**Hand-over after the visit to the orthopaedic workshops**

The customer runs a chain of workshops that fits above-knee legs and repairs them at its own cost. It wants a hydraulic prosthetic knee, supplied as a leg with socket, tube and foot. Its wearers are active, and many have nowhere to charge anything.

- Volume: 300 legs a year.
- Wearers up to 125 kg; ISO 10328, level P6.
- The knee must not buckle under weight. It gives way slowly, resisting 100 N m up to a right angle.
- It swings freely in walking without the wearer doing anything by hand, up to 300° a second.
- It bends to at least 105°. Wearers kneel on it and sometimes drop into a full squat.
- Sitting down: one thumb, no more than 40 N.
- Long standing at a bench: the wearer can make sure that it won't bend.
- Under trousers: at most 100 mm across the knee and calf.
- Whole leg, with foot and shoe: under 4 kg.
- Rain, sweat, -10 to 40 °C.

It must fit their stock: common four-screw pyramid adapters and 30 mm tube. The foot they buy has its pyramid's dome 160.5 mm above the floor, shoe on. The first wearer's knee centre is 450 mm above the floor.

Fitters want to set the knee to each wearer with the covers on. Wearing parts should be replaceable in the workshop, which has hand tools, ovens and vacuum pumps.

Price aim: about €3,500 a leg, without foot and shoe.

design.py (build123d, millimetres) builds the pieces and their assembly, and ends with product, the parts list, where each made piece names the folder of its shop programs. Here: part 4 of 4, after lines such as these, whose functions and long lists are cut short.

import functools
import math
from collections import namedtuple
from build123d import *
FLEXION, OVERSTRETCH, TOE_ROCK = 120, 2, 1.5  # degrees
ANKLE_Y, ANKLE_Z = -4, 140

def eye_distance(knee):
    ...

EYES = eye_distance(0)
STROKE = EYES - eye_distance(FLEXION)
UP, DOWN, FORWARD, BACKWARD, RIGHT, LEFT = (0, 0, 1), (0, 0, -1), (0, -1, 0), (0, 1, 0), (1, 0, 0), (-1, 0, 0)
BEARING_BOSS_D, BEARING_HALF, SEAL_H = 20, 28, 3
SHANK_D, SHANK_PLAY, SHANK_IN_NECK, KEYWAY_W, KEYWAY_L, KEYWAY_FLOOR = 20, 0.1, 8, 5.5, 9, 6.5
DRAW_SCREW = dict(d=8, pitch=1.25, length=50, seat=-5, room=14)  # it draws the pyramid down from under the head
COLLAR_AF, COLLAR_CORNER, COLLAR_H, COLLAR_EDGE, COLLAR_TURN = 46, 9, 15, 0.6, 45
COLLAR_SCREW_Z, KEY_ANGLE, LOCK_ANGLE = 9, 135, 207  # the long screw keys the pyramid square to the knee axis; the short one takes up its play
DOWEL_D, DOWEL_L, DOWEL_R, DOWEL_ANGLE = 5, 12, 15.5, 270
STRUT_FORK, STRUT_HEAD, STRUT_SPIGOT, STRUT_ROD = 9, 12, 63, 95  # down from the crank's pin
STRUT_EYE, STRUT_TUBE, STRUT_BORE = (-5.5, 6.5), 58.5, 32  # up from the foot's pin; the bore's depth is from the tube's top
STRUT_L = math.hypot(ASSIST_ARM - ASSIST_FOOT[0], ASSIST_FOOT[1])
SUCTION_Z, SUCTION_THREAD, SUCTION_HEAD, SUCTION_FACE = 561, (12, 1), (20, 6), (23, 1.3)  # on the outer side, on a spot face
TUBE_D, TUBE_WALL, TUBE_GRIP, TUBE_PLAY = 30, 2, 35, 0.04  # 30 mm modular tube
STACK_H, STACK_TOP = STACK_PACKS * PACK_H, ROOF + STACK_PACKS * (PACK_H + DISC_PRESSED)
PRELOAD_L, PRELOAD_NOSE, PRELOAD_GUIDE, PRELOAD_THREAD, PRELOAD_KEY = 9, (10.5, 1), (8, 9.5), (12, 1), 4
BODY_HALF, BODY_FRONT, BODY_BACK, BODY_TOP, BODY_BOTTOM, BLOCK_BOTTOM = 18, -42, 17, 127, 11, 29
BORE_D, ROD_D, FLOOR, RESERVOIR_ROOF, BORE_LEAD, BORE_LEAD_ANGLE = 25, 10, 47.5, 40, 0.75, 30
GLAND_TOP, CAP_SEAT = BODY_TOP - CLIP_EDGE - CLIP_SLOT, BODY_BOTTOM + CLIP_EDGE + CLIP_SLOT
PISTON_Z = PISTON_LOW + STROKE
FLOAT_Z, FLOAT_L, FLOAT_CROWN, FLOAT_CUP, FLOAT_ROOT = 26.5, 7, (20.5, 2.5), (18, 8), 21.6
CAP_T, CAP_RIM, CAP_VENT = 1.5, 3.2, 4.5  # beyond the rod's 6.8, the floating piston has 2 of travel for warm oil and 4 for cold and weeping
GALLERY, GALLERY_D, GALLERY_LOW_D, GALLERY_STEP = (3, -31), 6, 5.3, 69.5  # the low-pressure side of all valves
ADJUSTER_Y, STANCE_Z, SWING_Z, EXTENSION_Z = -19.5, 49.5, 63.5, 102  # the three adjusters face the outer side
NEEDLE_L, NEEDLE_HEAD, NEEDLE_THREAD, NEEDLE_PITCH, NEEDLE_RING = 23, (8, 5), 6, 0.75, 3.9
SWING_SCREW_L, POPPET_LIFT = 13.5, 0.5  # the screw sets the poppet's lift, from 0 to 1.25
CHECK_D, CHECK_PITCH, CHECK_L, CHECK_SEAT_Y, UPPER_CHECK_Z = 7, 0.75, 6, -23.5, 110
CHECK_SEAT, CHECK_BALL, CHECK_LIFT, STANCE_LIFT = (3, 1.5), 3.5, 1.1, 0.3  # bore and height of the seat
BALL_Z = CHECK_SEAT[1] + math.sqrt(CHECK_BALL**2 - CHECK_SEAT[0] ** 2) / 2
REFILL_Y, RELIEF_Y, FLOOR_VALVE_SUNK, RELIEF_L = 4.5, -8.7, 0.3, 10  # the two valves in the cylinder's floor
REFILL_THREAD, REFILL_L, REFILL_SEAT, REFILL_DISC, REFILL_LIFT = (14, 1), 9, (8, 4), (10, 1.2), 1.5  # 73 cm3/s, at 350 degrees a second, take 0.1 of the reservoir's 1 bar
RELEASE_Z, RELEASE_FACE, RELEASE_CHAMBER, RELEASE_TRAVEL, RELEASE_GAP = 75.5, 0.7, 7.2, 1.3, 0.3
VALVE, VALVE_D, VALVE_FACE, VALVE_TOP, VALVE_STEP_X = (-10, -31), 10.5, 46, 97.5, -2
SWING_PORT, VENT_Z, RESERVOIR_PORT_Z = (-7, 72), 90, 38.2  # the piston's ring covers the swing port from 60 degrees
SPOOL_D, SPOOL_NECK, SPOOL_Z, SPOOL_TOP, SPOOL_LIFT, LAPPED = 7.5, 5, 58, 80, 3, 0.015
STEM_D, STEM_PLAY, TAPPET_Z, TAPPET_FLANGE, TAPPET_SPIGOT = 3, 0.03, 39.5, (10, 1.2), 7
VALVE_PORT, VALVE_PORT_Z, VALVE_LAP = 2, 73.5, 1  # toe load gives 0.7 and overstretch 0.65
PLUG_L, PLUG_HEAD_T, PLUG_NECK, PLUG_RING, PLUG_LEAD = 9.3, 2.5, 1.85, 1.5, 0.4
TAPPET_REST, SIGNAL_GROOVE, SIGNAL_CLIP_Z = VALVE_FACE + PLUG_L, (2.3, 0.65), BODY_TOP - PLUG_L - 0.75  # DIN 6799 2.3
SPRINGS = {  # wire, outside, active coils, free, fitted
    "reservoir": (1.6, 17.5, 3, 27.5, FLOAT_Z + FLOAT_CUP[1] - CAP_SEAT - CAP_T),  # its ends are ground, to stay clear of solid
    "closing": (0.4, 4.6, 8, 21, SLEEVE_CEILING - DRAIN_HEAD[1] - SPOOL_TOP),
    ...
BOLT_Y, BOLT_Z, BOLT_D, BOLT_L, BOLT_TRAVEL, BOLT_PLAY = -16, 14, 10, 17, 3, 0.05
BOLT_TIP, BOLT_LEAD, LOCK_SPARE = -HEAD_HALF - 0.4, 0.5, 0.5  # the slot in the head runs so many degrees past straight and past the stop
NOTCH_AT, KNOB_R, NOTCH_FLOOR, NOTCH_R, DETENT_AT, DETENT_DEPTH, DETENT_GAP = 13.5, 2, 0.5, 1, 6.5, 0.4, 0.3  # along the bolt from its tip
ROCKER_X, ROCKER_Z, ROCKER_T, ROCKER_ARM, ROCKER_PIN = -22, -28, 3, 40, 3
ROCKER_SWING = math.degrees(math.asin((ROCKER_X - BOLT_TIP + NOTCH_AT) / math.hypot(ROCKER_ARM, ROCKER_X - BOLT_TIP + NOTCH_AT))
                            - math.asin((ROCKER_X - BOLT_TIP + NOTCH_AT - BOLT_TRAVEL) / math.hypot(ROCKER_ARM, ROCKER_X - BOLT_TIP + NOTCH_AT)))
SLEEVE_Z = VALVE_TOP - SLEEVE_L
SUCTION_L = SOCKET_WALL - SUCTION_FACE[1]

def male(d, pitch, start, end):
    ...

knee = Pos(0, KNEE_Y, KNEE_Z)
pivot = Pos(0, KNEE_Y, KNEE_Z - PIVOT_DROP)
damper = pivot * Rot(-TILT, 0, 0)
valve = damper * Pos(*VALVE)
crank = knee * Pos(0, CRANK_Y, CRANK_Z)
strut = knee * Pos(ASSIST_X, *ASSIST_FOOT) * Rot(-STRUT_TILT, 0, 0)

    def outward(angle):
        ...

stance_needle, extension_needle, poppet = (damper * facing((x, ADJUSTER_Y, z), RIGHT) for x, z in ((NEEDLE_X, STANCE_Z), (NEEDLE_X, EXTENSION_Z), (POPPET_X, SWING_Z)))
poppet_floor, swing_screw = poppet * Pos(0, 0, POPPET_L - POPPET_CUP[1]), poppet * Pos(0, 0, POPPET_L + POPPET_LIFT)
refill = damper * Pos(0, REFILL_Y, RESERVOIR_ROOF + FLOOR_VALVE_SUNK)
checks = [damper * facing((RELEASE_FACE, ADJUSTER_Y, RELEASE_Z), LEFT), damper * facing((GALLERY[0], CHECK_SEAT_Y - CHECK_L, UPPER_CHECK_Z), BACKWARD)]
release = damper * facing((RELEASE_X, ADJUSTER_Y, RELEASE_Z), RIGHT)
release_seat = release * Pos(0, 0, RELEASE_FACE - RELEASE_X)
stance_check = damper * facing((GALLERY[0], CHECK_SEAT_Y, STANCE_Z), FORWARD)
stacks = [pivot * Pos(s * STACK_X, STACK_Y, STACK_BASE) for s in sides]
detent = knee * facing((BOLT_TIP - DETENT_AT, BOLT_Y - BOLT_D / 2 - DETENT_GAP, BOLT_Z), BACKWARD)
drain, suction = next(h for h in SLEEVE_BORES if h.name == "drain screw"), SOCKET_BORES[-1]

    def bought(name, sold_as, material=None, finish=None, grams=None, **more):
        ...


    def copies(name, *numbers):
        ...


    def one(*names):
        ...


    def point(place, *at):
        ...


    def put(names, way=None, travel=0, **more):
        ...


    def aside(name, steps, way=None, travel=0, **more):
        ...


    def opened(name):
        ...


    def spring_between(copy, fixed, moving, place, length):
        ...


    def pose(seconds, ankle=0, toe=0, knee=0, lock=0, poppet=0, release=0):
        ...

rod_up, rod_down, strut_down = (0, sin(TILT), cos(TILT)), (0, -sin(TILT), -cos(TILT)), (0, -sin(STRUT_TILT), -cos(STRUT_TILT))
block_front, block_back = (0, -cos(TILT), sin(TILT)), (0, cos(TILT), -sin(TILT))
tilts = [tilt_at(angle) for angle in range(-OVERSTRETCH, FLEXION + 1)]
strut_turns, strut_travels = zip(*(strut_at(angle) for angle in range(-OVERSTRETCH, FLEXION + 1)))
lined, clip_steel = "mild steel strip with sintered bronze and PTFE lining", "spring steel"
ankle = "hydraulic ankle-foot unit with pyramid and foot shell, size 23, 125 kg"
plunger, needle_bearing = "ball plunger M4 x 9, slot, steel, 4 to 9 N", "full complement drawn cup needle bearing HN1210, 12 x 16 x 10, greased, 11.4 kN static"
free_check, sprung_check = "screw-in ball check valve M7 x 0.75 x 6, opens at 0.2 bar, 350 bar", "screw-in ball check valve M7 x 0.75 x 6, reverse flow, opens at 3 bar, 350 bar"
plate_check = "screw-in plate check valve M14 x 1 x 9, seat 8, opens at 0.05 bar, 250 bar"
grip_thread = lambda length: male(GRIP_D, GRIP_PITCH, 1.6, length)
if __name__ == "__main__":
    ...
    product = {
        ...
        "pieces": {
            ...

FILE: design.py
            **bought("Foot", ankle, "aluminium and carbon keel in polyurethane foam", "black plastic", 620),
            **bought("Ankle yoke", ankle, "aluminium with a titanium pyramid", "black paint", 95),
            **bought("Shoe", "laced leather sneaker, size 36", "leather", "#e4e3dc leather", 280),
            **bought("Suction valve", "push-button expulsion valve for suction sockets, M12 x 1, grooved for an O-ring", "acetal (POM)", "black plastic", 4, threads=male(*SUCTION_THREAD, 0, -SUCTION_L)),
            **bought("Set screw", "oval point socket set screw M8 x 14, 45H", "alloy steel", "blackened steel", 3.9, threads=grip_thread(14)),
            **bought("Adapter set screw", "oval point socket set screw M8 x 16, 45H", "alloy steel", "blackened steel", 4.6, threads=grip_thread(16)),
            **bought("Side set screw", "oval point socket set screw M8 x 18, 45H", "alloy steel", "blackened steel", 5.2, threads=grip_thread(18)),
            **bought("Drain screw", "ISO10642 M3x6", finish="stainless steel"),
            **bought("Clamp screw", "ISO4762 M5x12", finish="stainless steel"),
            **bought("Socket screw", "ISO10642 M5x20", finish="stainless steel"),
            **bought("Cover screw", "ISO4762 M3x10", finish="stainless steel"),
            **bought("Shell screw", "ISO4762 M3x8", finish="stainless steel"),
            **bought("Assist screw", "ISO7380 M4x16", finish="stainless steel"),
            **bought("Draw screw", "ISO4762 M8x50"),
            **bought("Pyramid lock screw", "ISO4026 M8x12", finish="blackened steel"),
            **bought("Axle lock screw", "ISO4026 M5x12"),
            **bought("Crank lock screw", "ISO4026 M4x5"),
            **bought("Keeper screw", "ISO7380 M4x6", finish="stainless steel"),
            **bought("Port screw", "ISO7380 M4x5", finish="stainless steel"),
            **bought("Port seal", "bonded seal M4, 4.1 x 7 x 1, nitrile, 400 bar", "stainless steel ring with a lip of rubber NBR", "stainless steel", 0.15),
            **bought("Signal clip", "DIN6799 2.3"),
            **bought("Stack shim", "shim ring DIN 988 10 x 16 x 0.5", clip_steel, "bright steel", 0.48),
            **bought("Link nut", "ISO4035 M4", finish="stainless steel"),
            **bought("Shell insert", "INSERT M3x4"),
            **bought("Rocker pin", "ISO2338 3x16"),
            **bought("Collar dowel", "ISO2338 5x12"),
            **bought("Assist pin", "ISO2338 4x8"),
            **bought("Assist spacer", "spacer sleeve 6 x 4.2 x 11", "stainless steel", "stainless steel", 1.2),
            **bought("Bearing cup", needle_bearing, "case-hardened sheet steel", "bright steel", 2.4),
            **bought("Bearing needles", needle_bearing, "bearing steel 100Cr6", "bright steel", 3.4),
            **bought("Axle seal", "steel-backed sealing ring G 12 x 16 x 3, lip outward", "rubber NBR", "black rubber", 0.6),
            **bought("Assist bush", "wrapped composite bush 4 x 5.5 x 3", lined, "bronze", 0.25),
            **bought("Member bush", "flanged composite bush 10 x 12 x 12, flange 18", lined, "bronze", 4.2),
            **bought("Guide bush", "wrapped composite bush 10 x 12 x 8", lined, "bronze", 2.1),
            **bought("Eye bush", "wrapped composite bush 10 x 12 x 12", lined, "bronze", 3.1),
            **bought("Damper bush", "flanged plain bush 10 x 12 x 5, flange 18, for 150 MPa", "PEEK bearing compound", "black plastic", 0.45),
            **bought("Axle circlip", "shaft circlip DIN 471 12 x 1, groove 11.5 x 1.1", clip_steel, "blackened steel", 0.5, flexible=True),
            **bought("Lower circlip", "shaft circlip DIN 471 10 x 1, groove 9.6 x 1.1", clip_steel, "blackened steel", 0.43, flexible=True),
            **bought("Gland circlip", "bore circlip DIN 472 29 x 1.2, groove 30.4 x 1.3", clip_steel, "blackened steel", 1.9, flexible=True),
            **bought("Reservoir circlip", "bore circlip DIN 472 26 x 1.2, groove 27.2 x 1.3", clip_steel, "blackened steel", 1.6, flexible=True),
            **bought("Spring stack", "disc spring stack DIN 2093 B 16 x 8.2 x 0.6, five packs of three, greased", "spring steel 51CrV4", "phosphated, dark grey", 10.5),
            **bought("Detent body", plunger, "mild steel", "blackened steel", 0.67, threads=male(4, 0.7, -9, 0)),
            **bought("Detent ball", plunger, "hardened steel", "hardened steel", 0.064),
            **bought("Check valve", free_check, "stainless steel", "stainless steel", 0.9, threads=male(CHECK_D, CHECK_PITCH, 0, CHECK_L)),

            **bought("Check ball", free_check, "stainless steel", "hardened steel", 0.18),
            **bought("Refill valve", plate_check, "stainless steel", "stainless steel", 4.8, threads=male(*REFILL_THREAD, 0, REFILL_L)),
            **bought("Refill disc", plate_check, "stainless steel", "hardened steel", 0.74),
            **bought("Stance check valve", sprung_check, "stainless steel", "stainless steel", 1, threads=male(CHECK_D, CHECK_PITCH, 0, CHECK_L)),
            **bought("Stance check ball", sprung_check, "stainless steel", "hardened steel", 0.18),
            **bought("Relief valve", "screw-in pressure relief valve M7 x 0.75 x 10, set to 160 bar", "stainless steel", "stainless steel", 2.3, threads=male(CHECK_D, CHECK_PITCH, 0, RELIEF_L)),
            **bought("Expander plug", "ball expander sealing plug 4 x 4, 350 bar", "stainless steel", "stainless steel", 0.35),
            **bought("Gallery plug", "ball expander sealing plug 6 x 6, 350 bar", "stainless steel", "stainless steel", 1.2),
            **bought("Piston ring", "step-cut spring piston ring 25 x 23.4 x 4", "phosphor bronze", "bronze", 2.1, flexible=True),
            **bought("Backup ring", "backup ring 10 x 13.2 x 1.4", "PTFE", "white plastic", 0.2, flexible=True),
            **bought("Gland backup ring", "scarf-cut backup ring 24.8 x 28 x 1.4", "PTFE", "white plastic", 0.4, flexible=True),
            **bought("Wiper", "steel-backed sealing ring G 10 x 14 x 3, lip outward", "rubber NBR", "black rubber", 0.5),
            **{name: {"bought": f"ORING {size}", "material": "rubber NBR"} for name, size in (
                ("Gland ring", "24x2"), ("Floating piston ring", "21x2"), ("Rod ring", "10x2"), ("Needle ring", "6x1"), ("Release ring", "6x1"),
                ("Stem ring", "3x1"), ("Valve plug ring", "10.5x1.5"), ("Check plug ring", "6.5x1.5"), ("Socket ring", "54x2"), ("Suction ring", "14x1.5"))},
        },
        "bodies": {
            "thigh": [*one("Knee head", "Knee axle", "Crank pin", "Crank lock screw", "Collar dowel", "Pyramid collar", "Pyramid", "Draw screw", "Long set screw", "Pyramid lock screw", "Axle lock screw",
                           "Assist crank", "Assist bush", "Socket adapter", "Socket ring", "Socket", "Socket plate", "End pad", "Suction valve", "Suction ring"),
                      *(copy for name in ("Bearing needles", "Thrust washer", "Axle circlip") for copy in copies(name, 1, 2)),
                      *(copy for name in ("Adapter set screw", "Socket sleeve", "Socket screw") for copy in copies(name, 1, 2, 3, 4))],
            "frame": [*one("Frame", "Lower pin", "Extension bumper", "Rocker pin", "Detent body", "Assist spacer", "Assist screw", "Front shell", "Shell insert", "Kneeling pad", "Calf cover"),
                      *(copy for name in ("Lower circlip", "Bearing cup", "Axle seal", "Stack shim", "Shell screw") for copy in copies(name, 1, 2)), *copies("Cover screw", 1, 2, 3, 4, 5)],
            "shin": [*one("Ankle yoke", "Tube adapter", "Drain screw", "Tube", "Sensing member", "Valve link", "Link nut"),
                     *(copy for name in ("Set screw", "Side set screw", "Clamp screw", "Member bush", "Preload screw", "Spring stack") for copy in copies(name, 1, 2))],
            "foot": one("Foot", "Shoe"),
            "damper": [*one("Damper body", "Stance check valve", "Relief valve", "Gallery plug", "Needle", "Extension needle", "Swing screw", "Poppet spring", "Signal spring",
                            "Refill valve", "Release spring",
                            "Gland", "Gland ring", "Gland backup ring", "Guide bush", "Rod ring", "Backup ring", "Wiper", "Gland circlip", "Reservoir spring", "Reservoir cap", "Reservoir circlip"),
                       *(copy for name in ("Damper bush", "Check valve", "Valve plug", "Valve plug ring", "Stem ring") for copy in copies(name, 1, 2)),
                       *(copy for name in ("Needle ring", "Check plug", "Check plug ring", "Keeper screw") for copy in copies(name, 1, 2, 3)),
                       *copies("Port screw", 1, 2, 3, 4), *copies("Port seal", 1, 2, 3, 4), *copies("Expander plug", 1, 2, 3, 4, 5)],
            "rod": one("Piston", "Piston ring", "Piston rod", "Eye bush"),
            "assist guide": one("Assist guide"),
            "assist rod": one("Assist rod", "Assist pin"),
            "floating piston": one("Floating piston", "Floating piston ring"),
            "signal rod": one("Signal rod", "Signal clip"),
            "sleeve": one("Valve sleeve", "Drain pin", "Closing spring"),
            "tappet": one("Tappet"),
            "spool": one("Valve spool"),
            "release": one("Release plunger", "Release ring", "Release button"),
            "release ball": one("Check ball"),
            "upper check": ["Check ball-2"],
            "stance check": one("Stance check ball"),
            "refill": one("Refill disc"),
            "poppet": one("Swing poppet"),
            "bolt": one("Lock bolt"),
            "rocker": one("Lock rocker"),
            "detent": one("Detent ball"),
        },
        "joins": [  # besides these, threadlocker holds the piston, the detent, the release button and the draw, assist, preload and set screws
            ["Tube adapter-1", "Tube-1", "clamp"],
            ["Sensing member-1", "Tube-1", "clamp"],
            ["Kneeling pad-1", "Front shell-1", "glue"],
            ["Extension bumper-1", "Frame-1", "glue"],
            ["Rocker pin-1", "Frame-1", "glue"],
            ["Collar dowel-1", "Knee head-1", "glue"],
            ["Assist pin-1", "Assist rod-1", "glue"],
            ["End pad-1", "Socket plate-1", "glue"],
            *([copy, seat, "press"] for seat, pressed in {
                "Sensing member-1": copies("Member bush", 1, 2),
                "Frame-1": [*copies("Bearing cup", 1, 2), *copies("Axle seal", 1, 2)],
                "Front shell-1": one("Shell insert"),  # melted in, and held by its knurl
                "Damper body-1": [*copies("Damper bush", 1, 2), *copies("Expander plug", 1, 2, 3, 4, 5), "Gallery plug-1"],  # a plug slips in, and its ball then spreads it into the wall
                "Gland-1": one("Guide bush", "Wiper"),
                "Assist crank-1": one("Assist bush"),
                "Piston rod-1": one("Eye bush")}.items() for copy in pressed),
        ],
        "joints": [
            {"name": "knee", "type": "hinge", "on": "thigh", "moves": "frame", "at": point(knee, 0, 0, 0), "axis": RIGHT, "range": [-OVERSTRETCH, FLEXION],
             "holds_by": "load", "lifted": True},
            {"name": "toe load", "type": "hinge", "on": "frame", "moves": "shin", "at": point(pivot, 0, 0, 0), "axis": LEFT, "range": [0, TOE_ROCK]},
            {"name": "ankle", "type": "hinge", "on": "shin", "moves": "foot", "at": [0, ANKLE_Y, ANKLE_Z], "axis": LEFT, "range": [-6, 6], "holds_by": one("Foot", "Ankle yoke"), "lifted": True},  # its own damper slows it
            {"name": "damper", "type": "hinge", "on": "frame", "moves": "damper", "at": point(pivot, 0, 0, 0), "axis": LEFT, "range": [min(tilts) - 0.1, max(tilts) + 0.1]},
            {"name": "rod", "type": "slide", "on": "damper", "moves": "rod", "at": point(damper, 0, 0, PISTON_Z), "axis": rod_up, "range": [-STROKE, eye_distance(-OVERSTRETCH) - EYES]},
            {"name": "assist", "type": "hinge", "on": "frame", "moves": "assist guide", "at": point(strut, 0, 0, 0), "axis": RIGHT, "range": [min(strut_turns) - 0.1, max(strut_turns) + 0.1]},
            {"name": "assist rod", "type": "slide", "on": "assist guide", "moves": "assist rod", "at": point(strut, 0, 0, STRUT_TUBE), "axis": [-v for v in strut_down],
             "range": [min(strut_travels) - 0.01, max(strut_travels)]},
            {"name": "reservoir", "type": "slide", "on": "damper", "moves": "floating piston", "at": point(damper, 0, 0, FLOAT_Z), "axis": rod_up,
             "range": [CAP_SEAT + CAP_RIM - FLOAT_Z, RESERVOIR_ROOF - FLOAT_Z - FLOAT_L - FLOAT_CROWN[1]], "holds_by": "load"},
            {"name": "signal rod", "type": "slide", "on": "damper", "moves": "signal rod", "at": point(valve, 0, 0, BODY_TOP), "axis": rod_up, "range": [-VALVE_LAP, 0]},
            {"name": "tappet", "type": "slide", "on": "damper", "moves": "tappet", "at": point(valve, 0, 0, VALVE_FACE), "axis": rod_up, "range": [0, SPOOL_LIFT]},
            {"name": "sleeve", "type": "slide", "on": "damper", "moves": "sleeve", "at": point(valve, 0, 0, SLEEVE_Z), "axis": rod_up, "range": [-VALVE_LAP, 0]},
            {"name": "spool", "type": "slide", "on": "damper", "moves": "spool", "at": point(valve, 0, 0, SLEEVE_Z), "axis": rod_up, "range": [0, SPOOL_LIFT]},
            {"name": "poppet", "type": "slide", "on": "damper", "moves": "poppet", "at": point(poppet, 0, 0, 0), "axis": RIGHT, "range": [0, POPPET_LIFT], "holds_by": "load"},
            {"name": "release", "type": "slide", "on": "damper", "moves": "release", "at": point(release, 0, 0, 0), "axis": LEFT, "range": [0, RELEASE_TRAVEL]},
            {"name": "release ball", "type": "slide", "on": "damper", "moves": "release ball", "at": point(checks[0], 0, 0, BALL_Z), "axis": LEFT, "range": [0, CHECK_LIFT]},
            *({"name": name, "type": "slide", "on": "damper", "moves": name, "at": point(place, 0, 0, 0), "axis": way, "range": [0, lift], "holds_by": "load"}
              for name, place, way, lift in (("upper check", checks[1], block_back, CHECK_LIFT), ("stance check", stance_check, block_front, STANCE_LIFT), ("refill", refill, rod_up, REFILL_LIFT))),
            {"name": "lock", "type": "slide", "on": "frame", "moves": "bolt", "at": point(knee, BOLT_TIP, BOLT_Y, BOLT_Z), "axis": RIGHT, "range": [0, BOLT_TRAVEL], "holds_by": one("Detent ball", "Lock bolt")},
            {"name": "rocker", "type": "hinge", "on": "frame", "moves": "rocker", "at": point(knee, ROCKER_X, BOLT_Y, ROCKER_Z), "axis": BACKWARD, "range": [0, ROCKER_SWING]},
            {"name": "detent", "type": "slide", "on": "frame", "moves": "detent", "at": point(detent, 0, 0, 0), "axis": FORWARD, "range": [0, DETENT_DEPTH + 0.1]},
        ],
        "stops": [
            {"joint": "toe load", "at": 0, "between": one("Sensing member", "Frame")},
            {"joint": "toe load", "at": TOE_ROCK, "between": one("Sensing member", "Frame")},
            {"joint": "knee", "at": -OVERSTRETCH, "between": one("Knee head", "Frame")},
            {"joint": "knee", "at": FLEXION, "between": one("Crank pin", "Frame")},
            {"joint": "release", "at": 0, "between": ["Release plunger-1", "Keeper screw-2"]},
            {"joint": "release", "at": RELEASE_TRAVEL, "between": one("Release plunger", "Damper body")},
            {"joint": "lock", "at": 0, "between": one("Lock rocker", "Frame")},
            {"joint": "lock", "at": BOLT_TRAVEL, "between": one("Lock bolt", "Knee head")},
        ],
        "loops": [
            {"between": ["rod", "thigh"], "at": point(crank, 0, 0, 0), "axis": RIGHT},
            {"between": ["assist rod", "thigh"], "at": point(strut, 0, 0, STRUT_L), "axis": RIGHT},
            {"between": ["bolt", "rocker"], "type": "slot", "at": point(knee, BOLT_TIP - NOTCH_AT, BOLT_Y, ROCKER_Z + ROCKER_ARM), "axis": BACKWARD, "along": UP},
        ],
        "followers": [
            {"joint": "signal rod", "between": one("Signal rod", "Knee head"), "toward": 1},
            {"joint": "sleeve", "between": one("Valve sleeve", "Signal rod"), "toward": 1},
            {"joint": "tappet", "between": one("Tappet", "Valve link"), "toward": -1},
            {"joint": "spool", "between": one("Valve spool", "Tappet"), "toward": -1},  # in the swing the oil lifts it off the tappet
            {"joint": "release ball", "between": one("Check ball", "Release plunger"), "toward": -1},
            {"joint": "detent", "between": one("Detent ball", "Lock bolt"), "toward": -1},
        ],
        "bends": [one("Extension bumper", "Knee head")],
        "springs": [
            *(spring_between(copy, "shin", "frame", place, STACK_H) for copy, place in zip(copies("Spring stack", 1, 2), stacks)),
            spring_between("Assist spring-1", "assist guide", "assist rod", strut * Pos(0, 0, STRUT_EYE[1]), SPRINGS["assist"][-1]),
            spring_between("Reservoir spring-1", "damper", "floating piston", damper * Pos(0, 0, CAP_SEAT + CAP_T), SPRINGS["reservoir"][-1]),
            spring_between("Signal spring-1", "tappet", "sleeve", valve * Pos(0, 0, TAPPET_REST + TAPPET_FLANGE[1]), SPRINGS["signal"][-1]),
            spring_between("Closing spring-1", "spool", "sleeve", valve * Pos(0, 0, SPOOL_TOP), SPRINGS["closing"][-1]),
            spring_between("Poppet spring-1", "poppet", "damper", poppet_floor, SPRINGS["poppet"][-1]),
            spring_between("Release spring-1", "damper", "release", release_seat, SPRINGS["release"][-1]),
        ],
        "order": [
            put(one("Foot", "Ankle yoke")),
            put("Shoe-1", in_place="tied"),  # pulled on over the foot, then laced
            put("Tube adapter-1", UP, 20),
            put("Set screw-1", BACKWARD, 15), put("Set screw-2", FORWARD, 15), put("Side set screw-1", RIGHT, 15), put("Side set screw-2", LEFT, 15),
            put("Drain screw-1", [-v for v in drain.along], 8),
            put("Tube-1", UP, TUBE_GRIP + 5),
            put("Clamp screw-1", LEFT, 25),
            *aside("knee module", [
                put("Frame-1"),
                put(["Bearing cup-1", "Bearing needles-1"], LEFT, 16), put(["Bearing cup-2", "Bearing needles-2"], RIGHT, 16),
                put("Axle seal-1", LEFT, SEAL_H + 2), put("Axle seal-2", RIGHT, SEAL_H + 2),
                put("Extension bumper-1", UP, 10),
                put("Lock bolt-1", LEFT, 12),
                put("Lock rocker-1", path=[[0, 0, -6.5], [-12, 0, 0]]),
                put("Rocker pin-1", FORWARD, 25),
                put(one("Detent body", "Detent ball"), FORWARD, 20),
                put(copies("Stack shim", 1, 2), DOWN, STACK_H + 4), put(copies("Spring stack", 1, 2), DOWN, STACK_H + 4),  # packed in grease, with the frame's chin up
                *aside("sensing member", [
                    put("Sensing member-1"), put("Member bush-1", LEFT, 13), put("Member bush-2", RIGHT, 13), put("Clamp screw-2", RIGHT, 28),  # tightened through the calf cover, once on the tube
                    *aside("link", [put("Valve link-1"), put("Link nut-1", DOWN, 7)], UP, 7)], BACKWARD, 65),
                put(copies("Preload screw", 1, 2), DOWN, PRELOAD_L + PRELOAD_GUIDE[1] + 4),
                *aside("damper", [
                    put("Damper body-1"),
                    put(one("Refill valve", "Refill disc"), rod_down, 65), put("Relief valve-1", rod_down, 65), put(["Check valve-1", "Check ball-1"], RIGHT, 26),
                    put(["Check valve-2", "Check ball-2"], block_front, 30), put(one("Stance check valve", "Stance check ball"), block_front, 30),
                    put(copies("Expander plug", 1, 2, 3, 4), block_front, 6), put("Expander plug-5", RIGHT, 6), put("Gallery plug-1", rod_down, 8),
                    *(put(copies(name, *numbers), way, 8) for numbers, way in (((1, 2), block_front), ((3, 4), block_back)) for name in ("Port seal", "Port screw")),
                    *(step for n in (1, 2) for step in aside(f"check plug {n}", [put(f"Check plug-{n}"), opened(f"Check plug ring-{n}")], block_front, PLUG_L + 3)),
                    *aside("swing valve", [put("Valve sleeve-1"), put("Drain pin-1", rod_down, 30), put("Closing spring-1", rod_down, 30), put("Valve spool-1", rod_down, 17)], rod_down, 75),
                    put("Signal spring-1", rod_down, 25), put("Tappet-1", rod_down, 25),
                    *aside("signal rod", [put("Signal rod-1"), put("Signal clip-1", block_back, 6)], rod_up, 35),
                    *(step for n, way in ((1, rod_down), (2, rod_up))
                      for step in aside(f"valve plug {n}", [put(f"Valve plug-{n}"), opened(f"Valve plug ring-{n}"), opened(f"Stem ring-{n}")], way, 40)),
                    put("Swing poppet-1", RIGHT, 24), put("Poppet spring-1", RIGHT, 22),
                    *(step for n, name in enumerate(("Needle", "Extension needle", "Swing screw"), 1)
                      for step in aside(name.lower(), [put(f"{name}-1"), opened(f"Needle ring-{n}")], RIGHT, NEEDLE_L + 5)),
                    put("Release spring-1", RIGHT, 20), *aside("release", [put("Release plunger-1"), opened("Release ring-1")], RIGHT, 20),
                    put(copies("Keeper screw", 1, 2, 3), RIGHT, 8),
                    *aside("rod", [
                        put("Piston rod-1"), put("Eye bush-1", RIGHT, 14),
                        *aside("gland", [put("Gland-1"), opened("Backup ring-1"), opened("Rod ring-1"), put("Guide bush-1", rod_down, 10), put("Wiper-1", rod_up, 5),
                                         opened("Gland backup ring-1"), opened("Gland ring-1")], rod_down, 36),
                        *aside("piston", [put("Piston-1"), opened("Piston ring-1")], rod_down, 15)], rod_up, 35),
                    put("Gland circlip-1", rod_up, 70),
                    *aside("floating piston", [put("Floating piston-1"), opened("Floating piston ring-1")], rod_down, 50),
                    put("Reservoir spring-1", rod_down, 50), put("Reservoir cap-1", rod_down, 32), put("Reservoir circlip-1", rod_down, 26),
                    put("Damper bush-1", LEFT, 6), put("Damper bush-2", RIGHT, 6),
                    *aside("check plug 3", [put("Check plug-3"), opened("Check plug ring-3")], rod_up, PLUG_L + 3),  # after filling under vacuum; then the gauge screw leaves the floating piston
                ], BACKWARD, 80),
                put("Lower pin-1", RIGHT, 58), put("Lower circlip-1", LEFT, 4), put("Lower circlip-2", RIGHT, 4),
                *aside("head", [
                    put("Knee head-1"), put("Collar dowel-1", UP, DOWEL_L), put("Pyramid collar-1", UP, DOWEL_L), put("Pyramid-1", UP, COLLAR_H + SHANK_IN_NECK + 2),
                    put("Long set screw-1", outward(KEY_ANGLE), 20), put("Draw screw-1", DOWN, DRAW_SCREW["length"] + 16), put("Pyramid lock screw-1", outward(LOCK_ANGLE), 18)], UP, 50),
                put(copies("Thrust washer", 1, 2), BACKWARD, 45),
                put("Knee axle-1", RIGHT, 62), put("Axle circlip-1", LEFT, 4), put("Axle lock screw-1", FORWARD, 35),
                put("Crank pin-1", RIGHT, 52), put("Crank lock screw-1", BACKWARD, 8),
                *aside("assist", [put("Assist crank-1"), put("Assist bush-1", RIGHT, 4), put("Assist rod-1", strut_down, 15), put("Assist pin-1", RIGHT, 10),
                                  put("Assist spring-1", strut_down, STRUT_ROD), put("Assist guide-1", strut_down, STRUT_TUBE)], RIGHT, 15),  # its spring drawn together with a cord
                put("Axle circlip-2", RIGHT, 4), put("Assist spacer-1", RIGHT, 13), put("Assist screw-1", RIGHT, 18),
                *aside("shell", [put("Front shell-1"), put("Shell insert-1", BACKWARD, 6), put("Kneeling pad-1", FORWARD, 15)], FORWARD, 100),
                put("Cover screw-1", BACKWARD, 12), put("Shell screw-1", LEFT, 10), put("Shell screw-2", RIGHT, 10), put("Release button-1", RIGHT, 32),
                put("Calf cover-1", DOWN, 130),
                put(copies("Cover screw", 2, 3, 4, 5), BACKWARD, 35),
            ], UP, TUBE_GRIP + 10),
            *aside("socket", [put("Socket adapter-1"), put("Socket ring-1", UP, 5), put("Socket-1", UP, 5), put(copies("Socket sleeve", 1, 2, 3, 4), UP, 10), put("Socket plate-1", UP, 30),
                              put(copies("Socket screw", 1, 2, 3, 4), UP, 25), put("End pad-1", UP, 30),
                              *aside("suction valve", [put("Suction valve-1"), opened("Suction ring-1")], [-v for v in suction.along], 10)], UP, 20),
            *(put(f"Adapter set screw-{k + 1}", outward(90 * k), 20) for k in range(4)),
        ],
        "drives": [],  # the wearer's hip moves it; the damper only resists
        "show": [
            pose(0.6, ankle=-5, knee=12), pose(0.8, ankle=5, knee=-OVERSTRETCH, toe=TOE_ROCK), pose(0.7, ankle=2, knee=60, poppet=POPPET_LIFT), pose(0.7),
            pose(0.2, release=RELEASE_TRAVEL), pose(0.5, ankle=2, knee=60, release=RELEASE_TRAVEL), pose(0.9, ankle=5, knee=FLEXION), pose(1.2), pose(0.3, lock=BOLT_TRAVEL), pose(0.3),
        ],
        "stands": False,
        "mounted": ["Socket-1"],  # it is worn on the thigh
        "carries": [{"on": ["Shoe-1"], "newtons": 1250, "way": UP}],  # the floor under a wearer of 125 kg
        "spec": {
            "grams": 3100,
            "loads": [{"joint": "knee", "newton_metres": 100}, {"in": "Damper body-1", "bar": 200}],  # 100 N m gives 80 to 130 bar up to a right angle, the relief valve opens at 160, and 200 is the proof pressure
            "flows": [{"of": "oil", "bar": 130, "in": point(damper, 0, 0, SWING_Z), "out": point(damper, *GALLERY, SWING_PORT[1]), "open": {"spool": SPOOL_LIFT, "poppet": POPPET_LIFT}, "shut": {"spool": 0}}],
        },
    }
